**One-litre French press: product brief**

**Who it is for**
- Households and small offices that brew for three or four people without a machine or paper filters.
- They want to watch the coffee brew, then pour at the table.

**What we need**
- A hand-worked French press: pour on water, steep, press down, pour.
- Hand and table stay off the hot vessel.
- Heat and splashes stay in while the coffee steeps.
- The filter comes apart, and a broken vessel can be replaced, without tools.

**Targets**
- Volume: 500,000 a year.
- Capacity: 1.0 litre with 25 mm free below the rim.
- Pressing must leave room for the wet grounds of 55 g of coffee.
- Storage space, plunger down: 260 mm high, 160 mm long, 125 mm wide.
- Empty mass: 550 g at most.
- A hard push of 100 N on the plunger bends nothing.
- The handle carries 45 N, which is a full pot with a jerk.
- Nothing slides out when the pot is tilted to 110° from upright, hot and after years of use.

**Environment and standards**
- Water up to 96 °C; dishwasher safe. Not for hob, oven or microwave.
- Wetted materials comply with EU food-contact rules (1935/2004).

**Must fit**
- Spare filter screens of the common 8-cup size: for a 95 mm bore, with a 4.0 mm centre hole.

**Cost**
- Shelf price about €25; factory cost €5.50 at most.

**Our factory**
- We mould plastics and form small metal parts.
- We have no welding, and our moulds take at most two side actions.

The designer's answer:

**What the brief fixes**

The spare screens set the bore at 95 mm, which is 7,088 mm² of area. One litre fills 141 mm of it. With 25 mm free and a 2.5 mm floor, the vessel must be at least 169 mm high. A full pot weighs about 1.6 kg, or 16 N, so the 45 N handle load covers a jerk of 2.8 times its weight.

**1. A glass beaker in a moulded cage**

A steel vessel would survive a drop but hide the brew. I choose borosilicate glass, 98 mm outside and 185 mm high. It is bought, since glass is not our trade, with diameters within 0.5 mm.

The beaker, lid and plunger come to about 380 g, leaving 170 g for the holder. In 1 mm steel, a cup 104 mm across and 47 mm high weighs about 190 g before it has uprights or a handle. One polypropylene (PP) moulding does the whole job in about 85 g. It also saves separate handle parts and their fixing, which the cost target favours.

**2. A loop handle**

A straight 100 mm handle would make the pot about 214 mm long, against 160 allowed. A strap from band to cup stands 29 mm proud instead. It is 24 mm wide and 4.5 mm thick along its middle. At 45 N each arm takes 22.5 N at a lever of 27 mm. On a section modulus of about 67 mm³ that gives 9 MPa, against a cold yield near 30.

**3. Holding glass that varies**

A clamp ring with a screw would add parts and cost, so I first tried to do without. Four uprights act as leaf springs, each with two ribs behind it.
- The ribs stand 0.2 mm inside the glass's outer radius at the mouth, to lead it in, and 1.45 mm inside at their lower ends.
- A small glass takes 0.25 mm of that, and the growth of hot PP about 0.3 mm. Some 0.9 mm of grip remains in a new cage, before creep.
- The ribs end 6 mm above the cup, where the uprights can still bend.
- A thumb pushes the beaker out through a 28 mm hole in the floor.

**4. Where the plunger stops**

Pressing down to the glass floor would crush the grounds and put metal on glass. So the knob lands on the lid first. This leaves 25.6 mm under the mesh, or about 175 ml once the rounded heel and the cross plate are taken off. Wet grounds from 55 g of coffee weigh about 165 g and take roughly 165 ml. The rod's tip stays 18 mm above the glass floor. The stroke is 124 mm.

**5. An edge that follows the bore**

The bore may be 94.5 to 95.5 mm. A rigid disc that enters the smallest leaves 0.5 mm a side in the largest, and the screen's openings are only 0.15 mm. So a coil spring presses the screen's turned-up edge outward.

Over 72 coils the free spring is 306 mm long and closes to a 277 mm ring. At about 0.093 N/mm that is 2.7 N along the ring, and 2π times as much, 17 N, on the glass. With a wet friction of 0.2 it holds 3.4 N, so the 1.2 N plunger stays up by itself.

The coil is screwed through 72 eyes in the spiral plate until its ends overlap. That needs no weld, and plain spring bought by the length serves the cost.

**6. A filter that unscrews while the rest stays tight**

The rod is 5 mm stainless 304 with an M4 thread at each end, because M4 passes the spare screen's 4.0 mm hole. Flat shoulders would be only 0.5 mm wide. Cones of 20° a side wedge, and multiply the seat friction by 1/sin 20°, or 2.9. Sleeve and knob are tightened with 1.2 and 1 Nm; the cross plate is undone by hand with about 0.5 Nm.

The 15 mm sleeve also sets the top of the stroke. It meets the lid's guide while the screen's edge is still 2.1 mm below the skirt.

**7. A lid that is also the shutter**

A separate spout flap would add a part and a hinge. Instead the lid turns on the rim. Its skirt hangs 24 mm into the glass, just below the spout's opening. Plain skirt covers the spout during steeping. For pouring, 23 slots of 1 x 19 mm open 430 mm². A 25 mm guide hangs inside the lid, with 0.25 to 0.47 mm of play a side round the rod.

**How each piece is made at 500,000 a year**

- **Cage:** injection moulded PP, with a core from above and two side splits that part along the handle. Four lugs from below shape the ribs' ends and leave drains in the floor. The long faces are drafted.
- **Lid:** injection moulded PP, with one slide for the slots, which are therefore parallel.
- **Knob:** bakelite, compression moulded round a bought brass insert; this compound bears the thick wall.
- **Rod:** wire ends reduced in open dies, threads rolled.
- **Sleeve and hub:** cold formed and tapped 304.
- **Spiral and cross plates:** 304 strip, blanked, pressed and tumbled. Eyes and windows are pierced after forming.
- **Bought:** beaker, insert, spring and screen.

**Assembly**

1. Stake the hub into the cross plate.
2. Screw the spring into the spiral plate.
3. Tighten the sleeve on the rod.
4. Add spiral plate and screen, and screw on the cross plate.
5. Pass the rod through the lid and tighten the knob.
6. Push the beaker into the cage, spout opposite the handle.
7. Slide in the plunger until the lid rests on the rim.

**Check against the brief**

- **Capacity:** met, 1.1 litres with 25 mm free, against 1.0.
- **Room for grounds:** to be tested; about 175 ml, against an estimated 165 ml.
- **Storage space:** met as drawn; 228.6 mm high, about 143 mm long with spout and handle, 111.3 mm wide, against 260, 160 and 125. The clamp must keep within these.
- **Hand and table:** met; the strap's inside is 27.5 mm off the glass, which stands 12 mm above the table.
- **Mass:** met; about 465 g calculated, against 495 g specified. The 550 g allowed leave 85 g for the clamp.
- **100 N push:** to be tested. The estimate for the spiral plate is about 106 MPa, against a yield near 205. At the end of the stroke the knob bears on the lid, whose strength when hot must first be worked out.
- **45 N on the handle:** to be tested, cold and hot. The strap's arms see only 9 MPa cold, but the grip on the glass already loads the uprights.
- **110° tilt:** to be tested on aged cages, with the clamp in place of the ribs' grip. Beaker, lid, plunger and wet grounds, 547 g, pull 1.8 N. The estimated worst grip of the present ribs, hot, wet and aged, is 2.9 N. With the plunger down, the knob keeps the lid on, and the edge spring's 3.4 N holds both against about 1.1 N.
- **Spare screens:** met; the bore is 95 mm, and M4, at most 3.98 mm across, passes the 4.0 mm hole.
- **No tools:** met for the filter. Not met for the beaker: the tightest new one may need a push of over 100 N, which is hard for a thumb, until the cage is warmed, and can cut it if the glass is cracked. Before release the ribs must be changed to only steady the glass, so that it slides out when tipped, but only once the clamp named below is open; this needs a test with the smallest and largest glasses.
- **Heat, dishwasher and food contact:** materials chosen for them; to be tested.
- **Two side actions, no welding:** met; the cage takes two, the lid one, and nothing is welded.
- **Cost:** not costed; before release it must be worked out, clamp included, against €5.50. The one-piece cage and the plain spring serve it; the clamp will add to it.

**Weak spots, all still open**

- Only friction holds the beaker. Upended, the same 547 g pull 5.4 N, so a hot pot must not be turned over. People will do it to empty the grounds, so before release the cage must get a clamp round the glass that closes and opens by hand and holds the beaker at any tilt, without help from the ribs. The model below does not have this clamp yet, and its ribs still grip the glass.
- The grip bows the uprights out by an estimated 2.4 mm, and the window corners may whiten. The changed ribs must take this load off, and first mouldings must be judged for both.
- A new, tight cage stresses the glass most under the ribs' ends until the PP relaxes. The same change must relieve it. This needs a test with the largest glasses.
- The hub runs stainless on stainless, so it should be only finger-tight. Whether it galls over the years must be tested; if so, it needs another alloy.
- The lid screens the spout but does not seal it. Its skirt stands 1 to 1.4 mm off the glass; whether heat and splashes stay in is not shown and must be tested, and the gap narrowed if they do not.

design.py (build123d, millimetres) builds the pieces and their assembly, and ends with product, the parts list, where each made piece names the folder of its shop programs. Its other words: bodies: what moves as one, the first standing still; joins: how the copies of a body hold; joints: a tree, each at 0 in the pose drawn; after: joints that move first; holds_by: the pair that keeps a setting, or hand, or load; flexible: thin and springy; stops: copies that meet at the end of a range; order: each copy with the way it comes from, and how far; show: about six seconds of the product at work; set: formed after fitting; comes_out: pulls right out; in_place: wound, tied or threaded where it sits; yearly: how many are made in a year; spec: the ratings, loads, sizes and flows of such a product.

FILE: design.py
"""French press, 1 litre: a glass beaker in a moulded cage, with a turning lid and a mesh plunger."""
from math import cos, degrees, hypot, pi, radians, sin, sqrt, tan

from build123d import *

HEIGHT, FOOT_D, LENGTH = 228.6, 111.3, 136.7
DRAFT = 0.5  # degrees of taper on moulded faces
SLOPE = tan(radians(DRAFT))
UP = (Align.CENTER, Align.CENTER, Align.MIN)
DOWN = (Align.CENTER, Align.CENTER, Align.MAX)

# Beaker: the bore is that of the usual 8-cup size
BORE, GLASS_WALL, LIP_R, BEAD_R, BEAD_PROUD = 95, 1.5, 0.6, 1.1, 0.8
GLASS_H, GLASS_FLOOR, HEEL_R, GLASS_SCATTER = 185, 2.5, 6, 0.5
SPOUT_START, SPOUT_DEPTH, SPOUT_R, SPOUT_BLEND, RIM_BLEND = 42, 20.5, 12, 3, 12
SPOUT_FLARE, SPOUT_RISE, SPOUT_DROOP = 36, 12, 40  # degrees
GLASS_R = BORE / 2 + GLASS_WALL

# Cage
CAGE_D, CAGE_H, CUP_H, BAND_H, UPRIGHT_W = 104, 174, 47, 14.5, 14
FOOT_H, FOOT_R, FOOT_BLEND, CAGE_EDGE, WINDOW_R, WINDOW_EDGE = 6.5, 3, 0.6, 0.8, 0.6, 0.4
HANDLE_W, HANDLE_T, HANDLE_R, HANDLE_EDGE, HANDLE_DROP, HANDLE_BLEND = 24, 4.5, 15, 1.8, 0.5, 1.5
FLOOR_Z, CAGE_T, SEAT_PLAY, BORE_DRAFT = 12, 2.5, 0.7, 1  # the play leaves room for the cup to draw in between the uprights
RIB_W, RIB_PITCH, RIB_Z, RIB_GRIP = 2.5, 9, 53, 1.45  # the ribs end above the cup, where the uprights spring out so far
BACK_W, BACK_T, BACK_DRAFT = 26, 3.3, 1.2  # in cup and band, the uprights' backs reach past the windows' corners; they are thickest at the ribs' ends
RIB_DRAFT = 0.6  # degrees on the ribs' crests, which only just touch the glass at the cage's mouth
PUSH_D = 28  # a thumb pushes the beaker out through this hole in the floor
DRAIN_R, SHUT_OFF = 40, 3  # where the floor's drains begin, and the degrees of taper on their sides
HANDLE_X, HANDLE_Z = LENGTH - FOOT_D / 2, CUP_H - HANDLE_DROP - HANDLE_T
BAND_Z = CAGE_H - BAND_H
SEAT_R = GLASS_R + SEAT_PLAY
CUP_R = SEAT_R + (CUP_H - FLOOR_Z) * tan(radians(BORE_DRAFT))
BORE_LINE = [(SEAT_R, FLOOR_Z), (CUP_R, CUP_H), (CUP_R, BAND_Z), (CUP_R + BAND_H * SLOPE, CAGE_H)]
ROOT_R, HANDLE_ROOT = CUP_R + 0.5, CUP_R + 0.2
RIM_Z = FLOOR_Z + GLASS_H

# Rod: both ends are stepped down to ISO M4 x 0.7, so that knob and sleeve tighten on a conical shoulder
ROD_D, SHANK_L, LOWER_THREAD, UPPER_THREAD = 5, 156, 16.5, 9
THREAD, PITCH, UNDERCUT_D, UNDERCUT_L = 4, 0.7, 3.1, 1.2
BLANK_D, CONE_ANGLE = 3.5, 20  # the blank for M4-6g (ISO 965: pitch diameter 3.433 to 3.523), and the shoulders' degrees a side
CONE_SLOPE = 2 * tan(radians(CONE_ANGLE))
CONE_L, SINK_L = (ROD_D - BLANK_D) / CONE_SLOPE, (ROD_D - THREAD) / CONE_SLOPE
NECK_L = CONE_L + UNDERCUT_L
TAP_DRILL = THREAD - PITCH
ROD_L = LOWER_THREAD + SHANK_L + UPPER_THREAD

# Knob, with z = 0 on its flat
KNOB_D = 24
KNOB_FLAT, INSERT_D, INSERT_L, INSERT_TAP, INSERT_WAIST = 8, 6.5, 12, 10, 5.5
KNOB_CENTRE = sqrt(KNOB_D**2 - KNOB_FLAT**2) / 2
KNOB_Z = HEIGHT - KNOB_D / 2 - KNOB_CENTRE

# Lid, with z = 0 on the beaker's rim
LID_D, LID_EDGE, LID_ROUND, LID_UNDER, SKIRT_D, SKIRT_H = 105, 4, 2.5, 1.5, 93, 24
SLOTS, SLOT_W, SLOT_PITCH, SLOT_H, SLOT_TOP, SLOT_EDGE = 23, 1, 2, 19, 2, 0.25
LID_T, CEILING_Z, SKIRT_T, LID_FILLET = 3, 2.5, 2.4, 0.7
GUIDE_D, GUIDE_L, GUIDE_BORE, GUIDE_FILLET = 9, 25, 5.5, 1.5
LID_H = KNOB_Z - RIM_Z
SKIRT_LINE = [(SKIRT_D / 2 - SKIRT_T + 2 * SLOPE * (SKIRT_H + CEILING_Z), -SKIRT_H), (SKIRT_D / 2 - SKIRT_T, CEILING_Z)]

# Filter, with z = 0 on top of the mesh
FORM_R, CENTRE_HOLE = 1.5, 4.2  # the M4 thread also passes the 4.0 hole of a spare screen
MESH_T, MESH_H = 0.3, 6.5
SPIRAL_T, SPIRAL_D, DISH_D, DISH_H = 0.91, 89, 71, 2.8
HOLE_RINGS, RING_HOLES = [(16, 3), (21.5, 4.5), (28.5, 6)], 16  # radius and size of the holes
WIRE, COIL_R, EYES, FREE_PITCH = 0.6, 2.8, 72, 4.25  # the free spring is straight, and a tenth longer than its ring: it presses with 17 N
EYE_W, EYE_L = 1.5, 2.4  # radial slots, in which the ring follows a bore of 93.5 to 96.5
MESH_PRELOAD, RING_PRELOAD = 0.2, 0.3  # mesh and ring are drawn so far out past their fit in the bore
CROSS_T, CROSS_D, CROSS_RIM, WELL_H, WINDOW_LAND = 0.76, 91, 3, 1.5, 1.5
SPOKES, SPOKE_W, WINDOW_IN, WINDOW_OUT, WINDOW_CORNER = 3, 11, 12, 34, 3
HUB_D, HUB_H, HUB_AF, HUB_HEAD, HUB_RELIEF, HUB_PLAY = 9, 5, 6.5, 8.5, 4.4, 0.2
SLEEVE_AF, SLEEVE_L, SOCKET_D, SOCKET_L, FLANGE_D, FLANGE_T, EDGE_BREAK = 8, 15, 5.2, 7, 14, 2, 0.4
SOCKET_Z = SLEEVE_L - SOCKET_L + (SOCKET_D - ROD_D) / CONE_SLOPE
MESH_R = BORE / 2 + MESH_PRELOAD - MESH_T
COIL_Z = COIL_R + WIRE / 2
MESH_BLANK = round(2 * (MESH_R + MESH_H - 2 * COIL_Z) + pi * (COIL_Z + MESH_T / 2))
EYE_R = BORE / 2 - MESH_T - COIL_Z - COIL_R
COILS = EYES + 1
ROD_Z = KNOB_Z - SHANK_L - LOWER_THREAD
SLEEVE_Z = KNOB_Z - SHANK_L + SOCKET_L - SLEEVE_L
FILTER_Z = SLEEVE_Z - SPIRAL_T
HUB_Z = FILTER_Z - MESH_T - WELL_H - CROSS_T
STROKE = KNOB_Z - GUIDE_L - SLEEVE_Z - SLEEVE_L
LIFT_OUT, UNSCREW_TURNS = GLASS_H + 15, 11


def corners(shape, *points):
    """The vertices of a profile that lie at these points."""
    return [shape.vertices().sort_by_distance(point)[0] for point in points]


def outer_edges(builder, radius):
    """The edges that the last operation has left outside that radius."""
    return [edge for edge in builder.edges(Select.NEW) if all(hypot(end.X, end.Y) > radius for end in edge.vertices())]


def cage_windows():
    """Four windows, drafted toward the two side splits; the far uprights mirror the near ones"""
    width, height, slack = CAGE_D / 2, BAND_Z - CUP_H, CAGE_D / 2 * SLOPE
    with BuildPart() as windows:
        with BuildSketch(Plane.XZ.offset(UPRIGHT_W / 2)):
            with Locations((0, CUP_H + height / 2)), GridLocations(width + UPRIGHT_W + 2 * slack, 0, 2, 1):
                Rectangle(width, height - 2 * slack)
        extrude(amount=width, taper=-DRAFT)
        fillet(windows.edges(), WINDOW_R)
        mirror(about=Plane.XZ)
    return windows.part


def cage_reliefs():
    """Under each pair of ribs, a relief opens down through the floor, which it drains."""
    width, spread = BACK_W + 2 * (CAGE_H - RIB_Z) * SLOPE, RIB_Z * tan(radians(SHUT_OFF))
    with BuildPart() as reliefs:
        with BuildSketch(Plane.XZ):
            Polygon((0, 0), (CUP_R + RIB_Z * SLOPE, 0), (CUP_R, RIB_Z), (0, RIB_Z), align=None)
        revolve(axis=Axis.Z)
        with BuildSketch():
            with PolarLocations(1.5 * DRAIN_R, 4):
                Rectangle(DRAIN_R, width + 2 * spread)
        extrude(amount=RIB_Z + 1, taper=SHUT_OFF, mode=Mode.INTERSECT)
    return reliefs.part


def cage_ribs(width, count, radius, end, draft=DRAFT):
    """Ribs behind each upright, from that radius at RIB_Z up or down to their end, with the mould's draft."""
    with BuildPart() as ribs:
        with BuildSketch(Plane.XZ):
            Polygon((radius, RIB_Z), (ROOT_R, RIB_Z), (ROOT_R, end), (radius + abs(end - RIB_Z) * tan(radians(draft)), end), align=None)
        revolve(axis=Axis.Z)
        with BuildSketch(Plane.XY.offset(end)):
            with PolarLocations(GLASS_R, 4), GridLocations(0, RIB_PITCH, 1, count):
                Rectangle(BACK_W, width)
        extrude(amount=RIB_Z - end, taper=-DRAFT, mode=Mode.INTERSECT)
    return ribs.part


def make_cage():
    foot, outer, under = FOOT_D / 2, CAGE_D / 2, FLOOR_Z - CAGE_T
    with BuildPart() as cage:
        # Wall, floor and the hollow, rounded foot
        with BuildSketch(Plane.XZ) as wall:
            hollow = [(PUSH_D / 2, under), (outer - CAGE_T, under), (outer - CAGE_T / 2, FOOT_H - CAGE_T / 2), (foot - CAGE_T - 0.2, FOOT_H - FOOT_R), (foot - CAGE_T, 0)]
            spare = [(outer, CAGE_H + HANDLE_T), (BORE_LINE[-1][0], CAGE_H + HANDLE_T)]
            Polygon(*hollow, (foot, 0), (foot, FOOT_H), (outer, FOOT_H), *spare, *BORE_LINE[::-1], (PUSH_D / 2, FLOOR_Z), align=None)
            fillet(corners(wall, (foot, FOOT_H)), FOOT_R)
            fillet(corners(wall, (outer, FOOT_H)), FOOT_BLEND)
            fillet(corners(wall, (foot, 0), BORE_LINE[0], *hollow[:2]), CAGE_EDGE)
        revolve(axis=Axis.Z)
        # Handle: a strap with rounded edges, thickest along its parting line and blended into band and cup
        top, bottom, back = CAGE_H - HANDLE_DROP - HANDLE_T / 2, HANDLE_Z + HANDLE_T / 2, HANDLE_X - HANDLE_T / 2
        half, edge = HANDLE_W / 2, HANDLE_T / 2 - HANDLE_W * SLOPE
        with BuildLine(Plane.XZ) as path:
            FilletPolyline((HANDLE_ROOT, top), (back, top), (back, bottom), (HANDLE_ROOT, bottom), radius=HANDLE_R - HANDLE_T / 2)
        with BuildSketch(Plane((HANDLE_ROOT, 0, top), (0, 1, 0), (1, 0, 0))) as strap:
            Polygon((0, HANDLE_T / 2), (-half, edge), (-half, -edge), (0, -HANDLE_T / 2), (half, -edge), (half, edge), align=None)
            fillet([v for v in strap.vertices() if abs(v.X) > 1], HANDLE_EDGE)
        sweep(path=path.line)
        fillet(outer_edges(cage, outer - CAGE_EDGE), HANDLE_BLEND)
        split(bisect_by=Plane.XY.offset(CAGE_H), keep=Keep.BOTTOM)
        fillet(cage.faces().sort_by(Axis.Z)[-1].outer_wire().edges(), CAGE_EDGE)
        windows = add(cage_windows(), mode=Mode.SUBTRACT)
        fillet(outer_edges(cage, outer - CAGE_EDGE), WINDOW_EDGE)
        add(cage_reliefs(), mode=Mode.SUBTRACT)
        # Each upright is a leaf spring, thickest where it grips; its two ribs lead the beaker in, hold it and keep the wall off the hot glass
        for end, draft in (FLOOR_Z, BACK_DRAFT), (CAGE_H - CAGE_EDGE, DRAFT):
            add(cage_ribs(BACK_W, 1, outer - BACK_T, end, draft) - windows)
        add(cage_ribs(RIB_W, 2, GLASS_R - RIB_GRIP, CAGE_H - CAGE_EDGE, RIB_DRAFT))
    return cage.part


def beaker_body(inset, floor):
    """A cylinder with a V-shaped spout, so far inside the glass's outer face."""
    top, size = GLASS_H + 5, 2 * SPOUT_DEPTH
    root = Plane((-GLASS_R, 0, GLASS_H - SPOUT_DEPTH), (0, -1, 0), (-cos(radians(SPOUT_RISE)), 0, sin(radians(SPOUT_RISE))))
    keel = SPOUT_R - (SPOUT_R - inset) / sin(radians(SPOUT_FLARE))
    half = (size - keel) * tan(radians(SPOUT_FLARE))
    with BuildPart() as body:
        with BuildSketch(root) as trough:
            Polygon((0, keel), (half, size), (-half, size), align=None)
            fillet(corners(trough, (0, keel)), SPOUT_R - inset)
        extrude(amount=SPOUT_DEPTH, both=True)
        split(bisect_by=Plane.XY.offset(top), keep=Keep.BOTTOM)
        with Locations((0, 0, floor)):
            Cylinder(GLASS_R - inset, top - floor, align=UP)
        fillet([e for e in body.edges(Select.NEW) if e.center().Z < top - 1], SPOUT_BLEND + inset)
        fillet(body.edges().sort_by(Axis.Z)[0], HEEL_R - inset)
    return body.part


def below_rim(height):
    """The rim droops toward the tip of the spout."""
    droop = (BORE - SPOUT_START) * tan(radians(SPOUT_DROOP))
    with BuildPart() as room:
        with BuildSketch(Plane.XZ) as rim:
            Polygon((-BORE, -1), (BORE, -1), (BORE, height), (-SPOUT_START, height), (-BORE, height - droop), align=None)
            fillet(corners(rim, (-SPOUT_START, height)), RIM_BLEND)
        extrude(amount=BORE, both=True)
    return room.part


def make_beaker():
    with BuildPart() as inner:
        add(beaker_body(BEAD_R - BEAD_PROUD, 0))
        split(bisect_by=Plane.XZ)
        add(below_rim(GLASS_H - BEAD_R - LIP_R / 2), mode=Mode.INTERSECT)
        bead = Wire(inner.edges(Select.NEW).filter_by(lambda edge: edge.center().Y < -0.1).sort_by(Axis.X))
    with BuildPart() as beaker:
        add(beaker_body(0, 0))
        add(beaker_body(GLASS_WALL, GLASS_FLOOR), mode=Mode.SUBTRACT)
        add(below_rim(GLASS_H), mode=Mode.INTERSECT)
        # Fire-polishing rounds the rim and gathers it into a bead
        fillet(beaker.edges(Select.NEW), LIP_R)
        with BuildSketch(Plane(bead @ 0, z_dir=bead % 0)):
            Circle(BEAD_R)
        half = sweep(path=bead, mode=Mode.PRIVATE)
        add(half + half.mirror(Plane.XZ))
    return beaker.part


def make_lid():
    rim, skirt, guide_z, taper = LID_D / 2, SKIRT_D / 2, LID_H - GUIDE_L, GUIDE_L * SLOPE
    hem = (skirt - 2 * SLOPE * SKIRT_H, -SKIRT_H)
    with BuildPart() as lid:
        # Dome, skirt and the rod's guide
        with BuildSketch(Plane.XZ) as section:
            with BuildLine():
                dome = TangentArc((KNOB_FLAT / 2, LID_H), (rim, LID_EDGE), tangent=(1, 0))
                ceiling = TangentArc((GUIDE_D / 2, LID_H - LID_T), SKIRT_LINE[1], tangent=(1, 0))
                Polyline(dome @ 1, (rim, 0), (skirt, 0), hem, *SKIRT_LINE)
                Polyline(dome @ 0, (GUIDE_BORE / 2, LID_H), (GUIDE_BORE / 2 + taper, guide_z), (GUIDE_D / 2 - 2 * taper, guide_z), ceiling @ 0)
            make_face()
            fillet(corners(section, dome @ 1), LID_ROUND)
            fillet(corners(section, (rim, 0)), LID_UNDER)
            fillet(corners(section, ceiling @ 0), GUIDE_FILLET)
            fillet(corners(section, ceiling @ 1, hem), LID_FILLET)
        revolve(axis=Axis.Z)
        # Strainer slots
        with BuildSketch(Plane.YZ.offset(-GUIDE_D)):
            with Locations((0, -SLOT_TOP - SLOT_H / 2)), GridLocations(SLOT_PITCH, 0, SLOTS, 1):
                SlotOverall(SLOT_H, SLOT_W, rotation=90)
        extrude(amount=-skirt, mode=Mode.SUBTRACT)
        fillet(outer_edges(lid, skirt - SKIRT_T / 3), SLOT_EDGE)
    return lid.part


def insert_body():
    """A waist anchors it in the knob; its knurl is left plain"""
    with BuildPart() as body:
        Cylinder(INSERT_WAIST / 2, INSERT_L, align=UP)
        with Locations((0, 0, 0), (0, 0, 2 * INSERT_L / 3)):
            Cylinder(INSERT_D / 2, INSERT_L / 3, align=UP)
    return body.part


def make_insert():
    with BuildPart() as insert:
        add(insert_body())
        with Locations(Plane.YX):
            CounterSinkHole(THREAD / 2, ROD_D / 2, INSERT_TAP, 2 * CONE_ANGLE)
    return insert.part


def knob_ball():
    with BuildPart() as ball:
        with Locations((0, 0, KNOB_CENTRE)):
            Sphere(KNOB_D / 2)
        split(bisect_by=Plane.XY)
    return ball.part


def make_knob():
    with BuildPart() as knob:
        add(knob_ball())
        add(insert_body(), mode=Mode.SUBTRACT)
    return knob.part


def make_rod():
    with BuildPart() as rod:
        Cylinder(UNDERCUT_D / 2, ROD_L, align=UP)
        Cylinder(THREAD / 2, LOWER_THREAD - NECK_L, align=UP)
        with Locations((0, 0, LOWER_THREAD)):
            Cone(BLANK_D / 2, ROD_D / 2, CONE_L, align=DOWN)
            Cylinder(ROD_D / 2, SHANK_L, align=UP)
        with Locations((0, 0, LOWER_THREAD + SHANK_L)):
            Cone(ROD_D / 2, BLANK_D / 2, CONE_L, align=UP)
        with Locations((0, 0, ROD_L)):
            Cylinder(THREAD / 2, UPPER_THREAD - NECK_L, align=DOWN)
        ends = rod.edges().filter_by(GeomType.CIRCLE).sort_by(Axis.Z)
        chamfer([ends[0], ends[-1]], EDGE_BREAK)
    return rod.part


def make_sleeve():
    """A hexagonal spacer nut: the rod's shoulder seats on the conical floor of its socket, and its flange backs the spiral plate."""
    with BuildPart() as sleeve:
        Cylinder(FLANGE_D / 2, FLANGE_T, align=UP)
        chamfer(sleeve.edges().filter_by(GeomType.CIRCLE), EDGE_BREAK)
        with BuildSketch():
            RegularPolygon(SLEEVE_AF / 2, 6, major_radius=False)
        extrude(amount=SLEEVE_L)
        with Locations((0, 0, SOCKET_Z)):
            CounterSinkHole(THREAD / 2, SOCKET_D / 2, counter_sink_angle=2 * CONE_ANGLE)
    return sleeve.part


def spiral_dish(radius=SPIRAL_D / 2):
    with BuildPart() as dish:
        with BuildSketch(Plane.XZ):
            with BuildLine():
                FilletPolyline((0, 0), (DISH_D / 2, 0), (DISH_D / 2 + DISH_H, DISH_H), (radius, DISH_H), radius=FORM_R + SPIRAL_T)
                offset(amount=SPIRAL_T, side=Side.LEFT)
            make_face()
        revolve(axis=Axis.Z)
    return dish.part


def make_spiral_plate():
    with BuildPart() as plate:
        add(spiral_dish())
        with BuildSketch():
            Circle(CENTRE_HOLE / 2)
            for radius, size in HOLE_RINGS:
                with PolarLocations(radius, RING_HOLES):
                    Circle(size / 2)
            with PolarLocations(EYE_R, EYES):
                SlotOverall(EYE_L, EYE_W)
        extrude(amount=2 * DISH_H, mode=Mode.SUBTRACT)
    return plate.part


def make_edge_spring():
    """An even coil, screwed through the eyes of the spiral plate. Its last turn shares an eye with the first and bears on it; both ends lie under the rim."""
    lag = degrees(1.1 * WIRE / EYE_R)
    step, ring = (360 - lag) / EYES, EYE_R + COIL_R + RING_PRELOAD
    points = [Vector(ring - COIL_R * cos(radians(a)), 0, COIL_R * sin(radians(a))).rotate(Axis.Z, lag / 2 + step * a / 360) for a in range(-45, 360 * COILS, 45)]
    path = Edge.make_spline(points)
    with BuildPart() as spring:
        with BuildSketch(Plane(path @ 0, z_dir=path % 0)):
            Circle(WIRE / 2)
        sweep(path=Wire([path.trim(k / COILS, (k + 1) / COILS) for k in range(COILS)]))
    return spring.part


def make_mesh():
    """Wire cloth with its edge turned up round the spring."""
    with BuildPart() as mesh:
        with BuildSketch(Plane.XZ):
            with BuildLine():
                FilletPolyline((CENTRE_HOLE / 2, 0), (MESH_R, 0), (MESH_R, MESH_H), radius=COIL_Z)
                offset(amount=MESH_T, side=Side.RIGHT)
            make_face()
        revolve(axis=Axis.Z)
    return mesh.part


def cross_windows():
    with BuildSketch() as windows:
        Circle(WINDOW_OUT)
        Circle(WINDOW_IN, mode=Mode.SUBTRACT)
        with PolarLocations(CROSS_D / 4, SPOKES):
            Rectangle(CROSS_D / 2, SPOKE_W, mode=Mode.SUBTRACT)
        fillet(windows.vertices(), WINDOW_CORNER)
    return windows.sketch


def cross_form(rise, radius):
    """All that lies under the sheet, up to so far into its thickness. Rim and windows stand up against the mesh, so that ring and spokes are channels."""
    shift, rim = rise * tan(pi / 8), CROSS_D / 2 - CROSS_RIM
    with BuildPart() as form:
        with BuildSketch(Plane.XZ):
            Polygon((0, -1), (radius, -1), (radius, rise + WELL_H), (rim - shift, rise + WELL_H), (rim - shift - WELL_H, rise), (0, rise), align=None)
        revolve(axis=Axis.Z)
        with BuildSketch(Plane.XY.offset(rise)):
            offset(cross_windows(), WINDOW_LAND + WELL_H + shift)
        extrude(amount=WELL_H, taper=45)
        floor, *_, lands = form.edges().filter_by(lambda edge: (edge @ 0).length < radius - 1).group_by(Axis.Z)
        fillet(floor, FORM_R + CROSS_T - rise)
        fillet(lands, FORM_R + rise)
    return form.part


def cross_dish(radius=CROSS_D / 2):
    return cross_form(CROSS_T, radius) - cross_form(0, radius)


def cross_openings():
    """The windows between the spokes, and the hexagon that keys the hub."""
    with BuildSketch() as openings:
        add(cross_windows())
        RegularPolygon((HUB_AF + HUB_PLAY) / 2, 6, major_radius=False)
    return openings.sketch


def make_cross_plate():
    with BuildPart() as plate:
        add(cross_dish())
        extrude(cross_openings(), amount=2 * WELL_H, mode=Mode.SUBTRACT)
    return plate.part


def make_hub():
    """A nut whose hexagonal tail is staked over in the well of the cross plate."""
    with BuildPart() as hub:
        Cylinder(HUB_D / 2, HUB_H, align=DOWN)
        chamfer(hub.edges().sort_by(Axis.Z)[0], EDGE_BREAK)
        with BuildSketch():
            RegularPolygon(HUB_AF / 2, 6, major_radius=False)
        extrude(amount=CROSS_T)
        with Locations((0, 0, CROSS_T)):
            Cylinder(HUB_HEAD / 2, WELL_H, align=UP)
        Hole(THREAD / 2)
        Cylinder(HUB_RELIEF / 2, CROSS_T + WELL_H, align=UP, mode=Mode.SUBTRACT)
    return hub.part


if __name__ == "__main__":
    assembly = Compound(children=[
        Location((0, 0, 0)) * make_cage(),  # Cage-1
        Location((0, 0, FLOOR_Z)) * make_beaker(),  # Beaker-1
        Location((0, 0, RIM_Z)) * make_lid(),  # Lid-1
        Location((0, 0, KNOB_Z)) * make_knob(),  # Knob-1
        Location((0, 0, KNOB_Z)) * make_insert(),  # Insert-1
        Location((0, 0, ROD_Z)) * make_rod(),  # Rod-1
        Location((0, 0, SLEEVE_Z)) * make_sleeve(),  # Sleeve-1
        Location((0, 0, FILTER_Z)) * make_spiral_plate(),  # Spiral plate-1
        Location((0, 0, FILTER_Z + COIL_Z)) * make_edge_spring(),  # Edge spring-1
        Location((0, 0, FILTER_Z)) * make_mesh(),  # Mesh-1
        Location((0, 0, HUB_Z)) * make_cross_plate(),  # Cross plate-1
        Location((0, 0, HUB_Z)) * make_hub(),  # Hub-1
    ])

def thread(male, start, end):
    return {"male": male, "d": THREAD, "pitch": PITCH, "from": [0, 0, start], "to": [0, 0, end]}


BLACK = "#1e1c1c plastic"
STAINLESS = {"material": "stainless steel 304", "finish": "stainless steel"}
ABOVE, BELOW = [0, 0, 1], [0, 0, -1]

product = {
    "name": "French press, 1 litre",
    "yearly": 500000,

    "pieces": {
        "Cage": {"folder": "cage", "material": "PP", "finish": BLACK},
        "Beaker": {"bought": f"borosilicate glass beaker with spout, 1 litre, {2 * GLASS_R:g} x {GLASS_H}, diameters within {GLASS_SCATTER}", "material": "glass", "finish": "clear"},
        "Lid": {"folder": "lid", "material": "PP", "finish": BLACK},
        "Knob": {"folder": "knob", "material": "bakelite", "finish": BLACK},
        "Insert": {"bought": f"knurled blind moulding insert M{THREAD}, {INSERT_D} x {INSERT_L}, mouth countersunk {2 * CONE_ANGLE} degrees", "material": "brass", "finish": "brass", "threads": [thread(False, SINK_L, INSERT_TAP)]},
        "Rod": {"folder": "rod", **STAINLESS, "threads": [thread(True, 0, LOWER_THREAD - NECK_L), thread(True, ROD_L - UPPER_THREAD + NECK_L, ROD_L)]},
        "Sleeve": {"folder": "sleeve", **STAINLESS, "threads": [thread(False, 0, SLEEVE_L - SOCKET_L - SINK_L)]},
        "Spiral plate": {"folder": "spiral_plate", **STAINLESS},
        "Edge spring": {"bought": f"compression spring by the length, stress-relieved and passivated, wire {WIRE}, {2 * COIL_Z:g} outside, pitch {FREE_PITCH}, cut to {COILS} coils",
                        "material": "stainless spring steel 301", "finish": "stainless steel", "flexible": True},
        "Mesh": {"bought": f"filter screen for a {BORE} bore, woven stainless 304 wire cloth, 100 mesh, cut {MESH_BLANK} across flat with a {CENTRE_HOLE} hole, edge turned up", **STAINLESS, "grams": 4, "flexible": True},
        "Cross plate": {"folder": "cross_plate", **STAINLESS},
        "Hub": {"folder": "hub", **STAINLESS, "set": True, "threads": [thread(False, -HUB_H, 0)]},
    },
    "bodies": {
        "pot": ["Cage-1", "Beaker-1"],
        "lid": ["Lid-1"],
        "plunger": ["Rod-1", "Knob-1", "Insert-1", "Sleeve-1", "Spiral plate-1", "Edge spring-1", "Mesh-1"],
        "cross": ["Cross plate-1", "Hub-1"],
    },
    "joins": [
        ["Beaker-1", "Cage-1", "press"],  # a spring grip of the uprights, which the user can push out again
        ["Hub-1", "Cross plate-1", "stake"],
        ["Knob-1", "Insert-1", "overmould"],
        ["Edge spring-1", "Spiral plate-1", "linked"],
    ],
    "joints": [
        # The lid turns all round, and lifts out with the plunger
        {"name": "shutter", "type": "turn-slide", "on": "pot", "moves": "lid", "at": [0, 0, RIM_Z], "axis": ABOVE, "range": [0, LIFT_OUT], "comes_out": True},
        {"name": "plunge", "type": "turn-slide", "on": "lid", "moves": "plunger", "at": [0, 0, FILTER_Z], "axis": ABOVE, "range": [0, STROKE], "holds_by": ["Mesh-1", "Beaker-1"]},
        # For washing; mesh and spiral plate then slip off the rod too
        {"name": "unscrew", "type": "screw", "on": "plunger", "moves": "cross", "at": [0, 0, HUB_Z], "axis": ABOVE, "pitch": PITCH, "range": [-360 * UNSCREW_TURNS, 0], "comes_out": True, "after": {"shutter.slide": LIFT_OUT}},
    ],
    "stops": [{"joint": "plunge.slide", "at": 0, "between": ["Knob-1", "Lid-1"]}, {"joint": "plunge.slide", "at": STROKE, "between": ["Sleeve-1", "Lid-1"]}],
    "order": [
        {"group": "cross", "steps": [{"put": ["Cross plate-1"]}, {"put": ["Hub-1"], "from": BELOW, "travel": 10}]},
        {"group": "spiral", "steps": [{"put": ["Spiral plate-1"]}, {"put": ["Edge spring-1"], "in_place": "threaded"}]},
        {"group": "knob", "steps": [{"put": ["Insert-1"]}, {"put": ["Knob-1"], "from": ABOVE, "travel": 30}]},
        {"group": "press", "steps": [
            {"put": ["Rod-1"]},
            {"put": ["Sleeve-1"], "from": BELOW, "travel": 30},  # screwed up to the shoulder with 1.2 Nm
            {"put": ["@spiral"], "from": BELOW, "travel": 30},
            {"put": ["Mesh-1"], "from": BELOW, "travel": 30},
            {"put": ["@cross"], "from": BELOW, "travel": 30},  # screwed on by hand
            {"put": ["Lid-1"], "from": ABOVE, "travel": 60},
            {"put": ["@knob"], "from": ABOVE, "travel": 30},  # screwed down to the shoulder with 1 Nm
        ]},
        {"put": ["Cage-1"]},
        {"put": ["Beaker-1"], "from": ABOVE, "travel": CAGE_H},
        {"put": ["@press"], "from": ABOVE, "travel": GLASS_H},
    ],
    "show": [
        {"move": {"plunge.slide": STROKE - 2}, "seconds": 1.5},
        {"move": {"shutter.turn": 90, "plunge.turn": -90}, "seconds": 0.8},
        {"move": {"plunge.slide": 0}, "seconds": 3},
        {"move": {"shutter.turn": 0, "plunge.turn": 0}, "seconds": 0.8},
    ],
    "spec": {
        "size": [None, FOOT_D, HEIGHT],  # the spout stands out beyond the foot, so the whole is longer than LENGTH
        "grams": 495,
        "work": [{"drive": "plunge.slide", "by": "hand", "out": "plunge.slide", "travel": STROKE, "newtons": 12.5}],
        "loads": [{"on": "Knob-1", "newtons": 100, "way": BELOW}, {"on": "Cage-1", "newtons": 45, "way": ABOVE, "at": [HANDLE_X - HANDLE_T, 0, (HANDLE_Z + CAGE_H) / 2]}],
        # The coffee first passes the mesh, and the turned lid screens the spout without sealing it
        "flows": [{"of": "hot water", "bar": 0.02, "in": [20, 0, CUP_H], "out": [-GLASS_R - 3, 0, RIM_Z - SPOUT_DEPTH / 2 - 3], "open": {"shutter.turn": 0}}],
    },
}
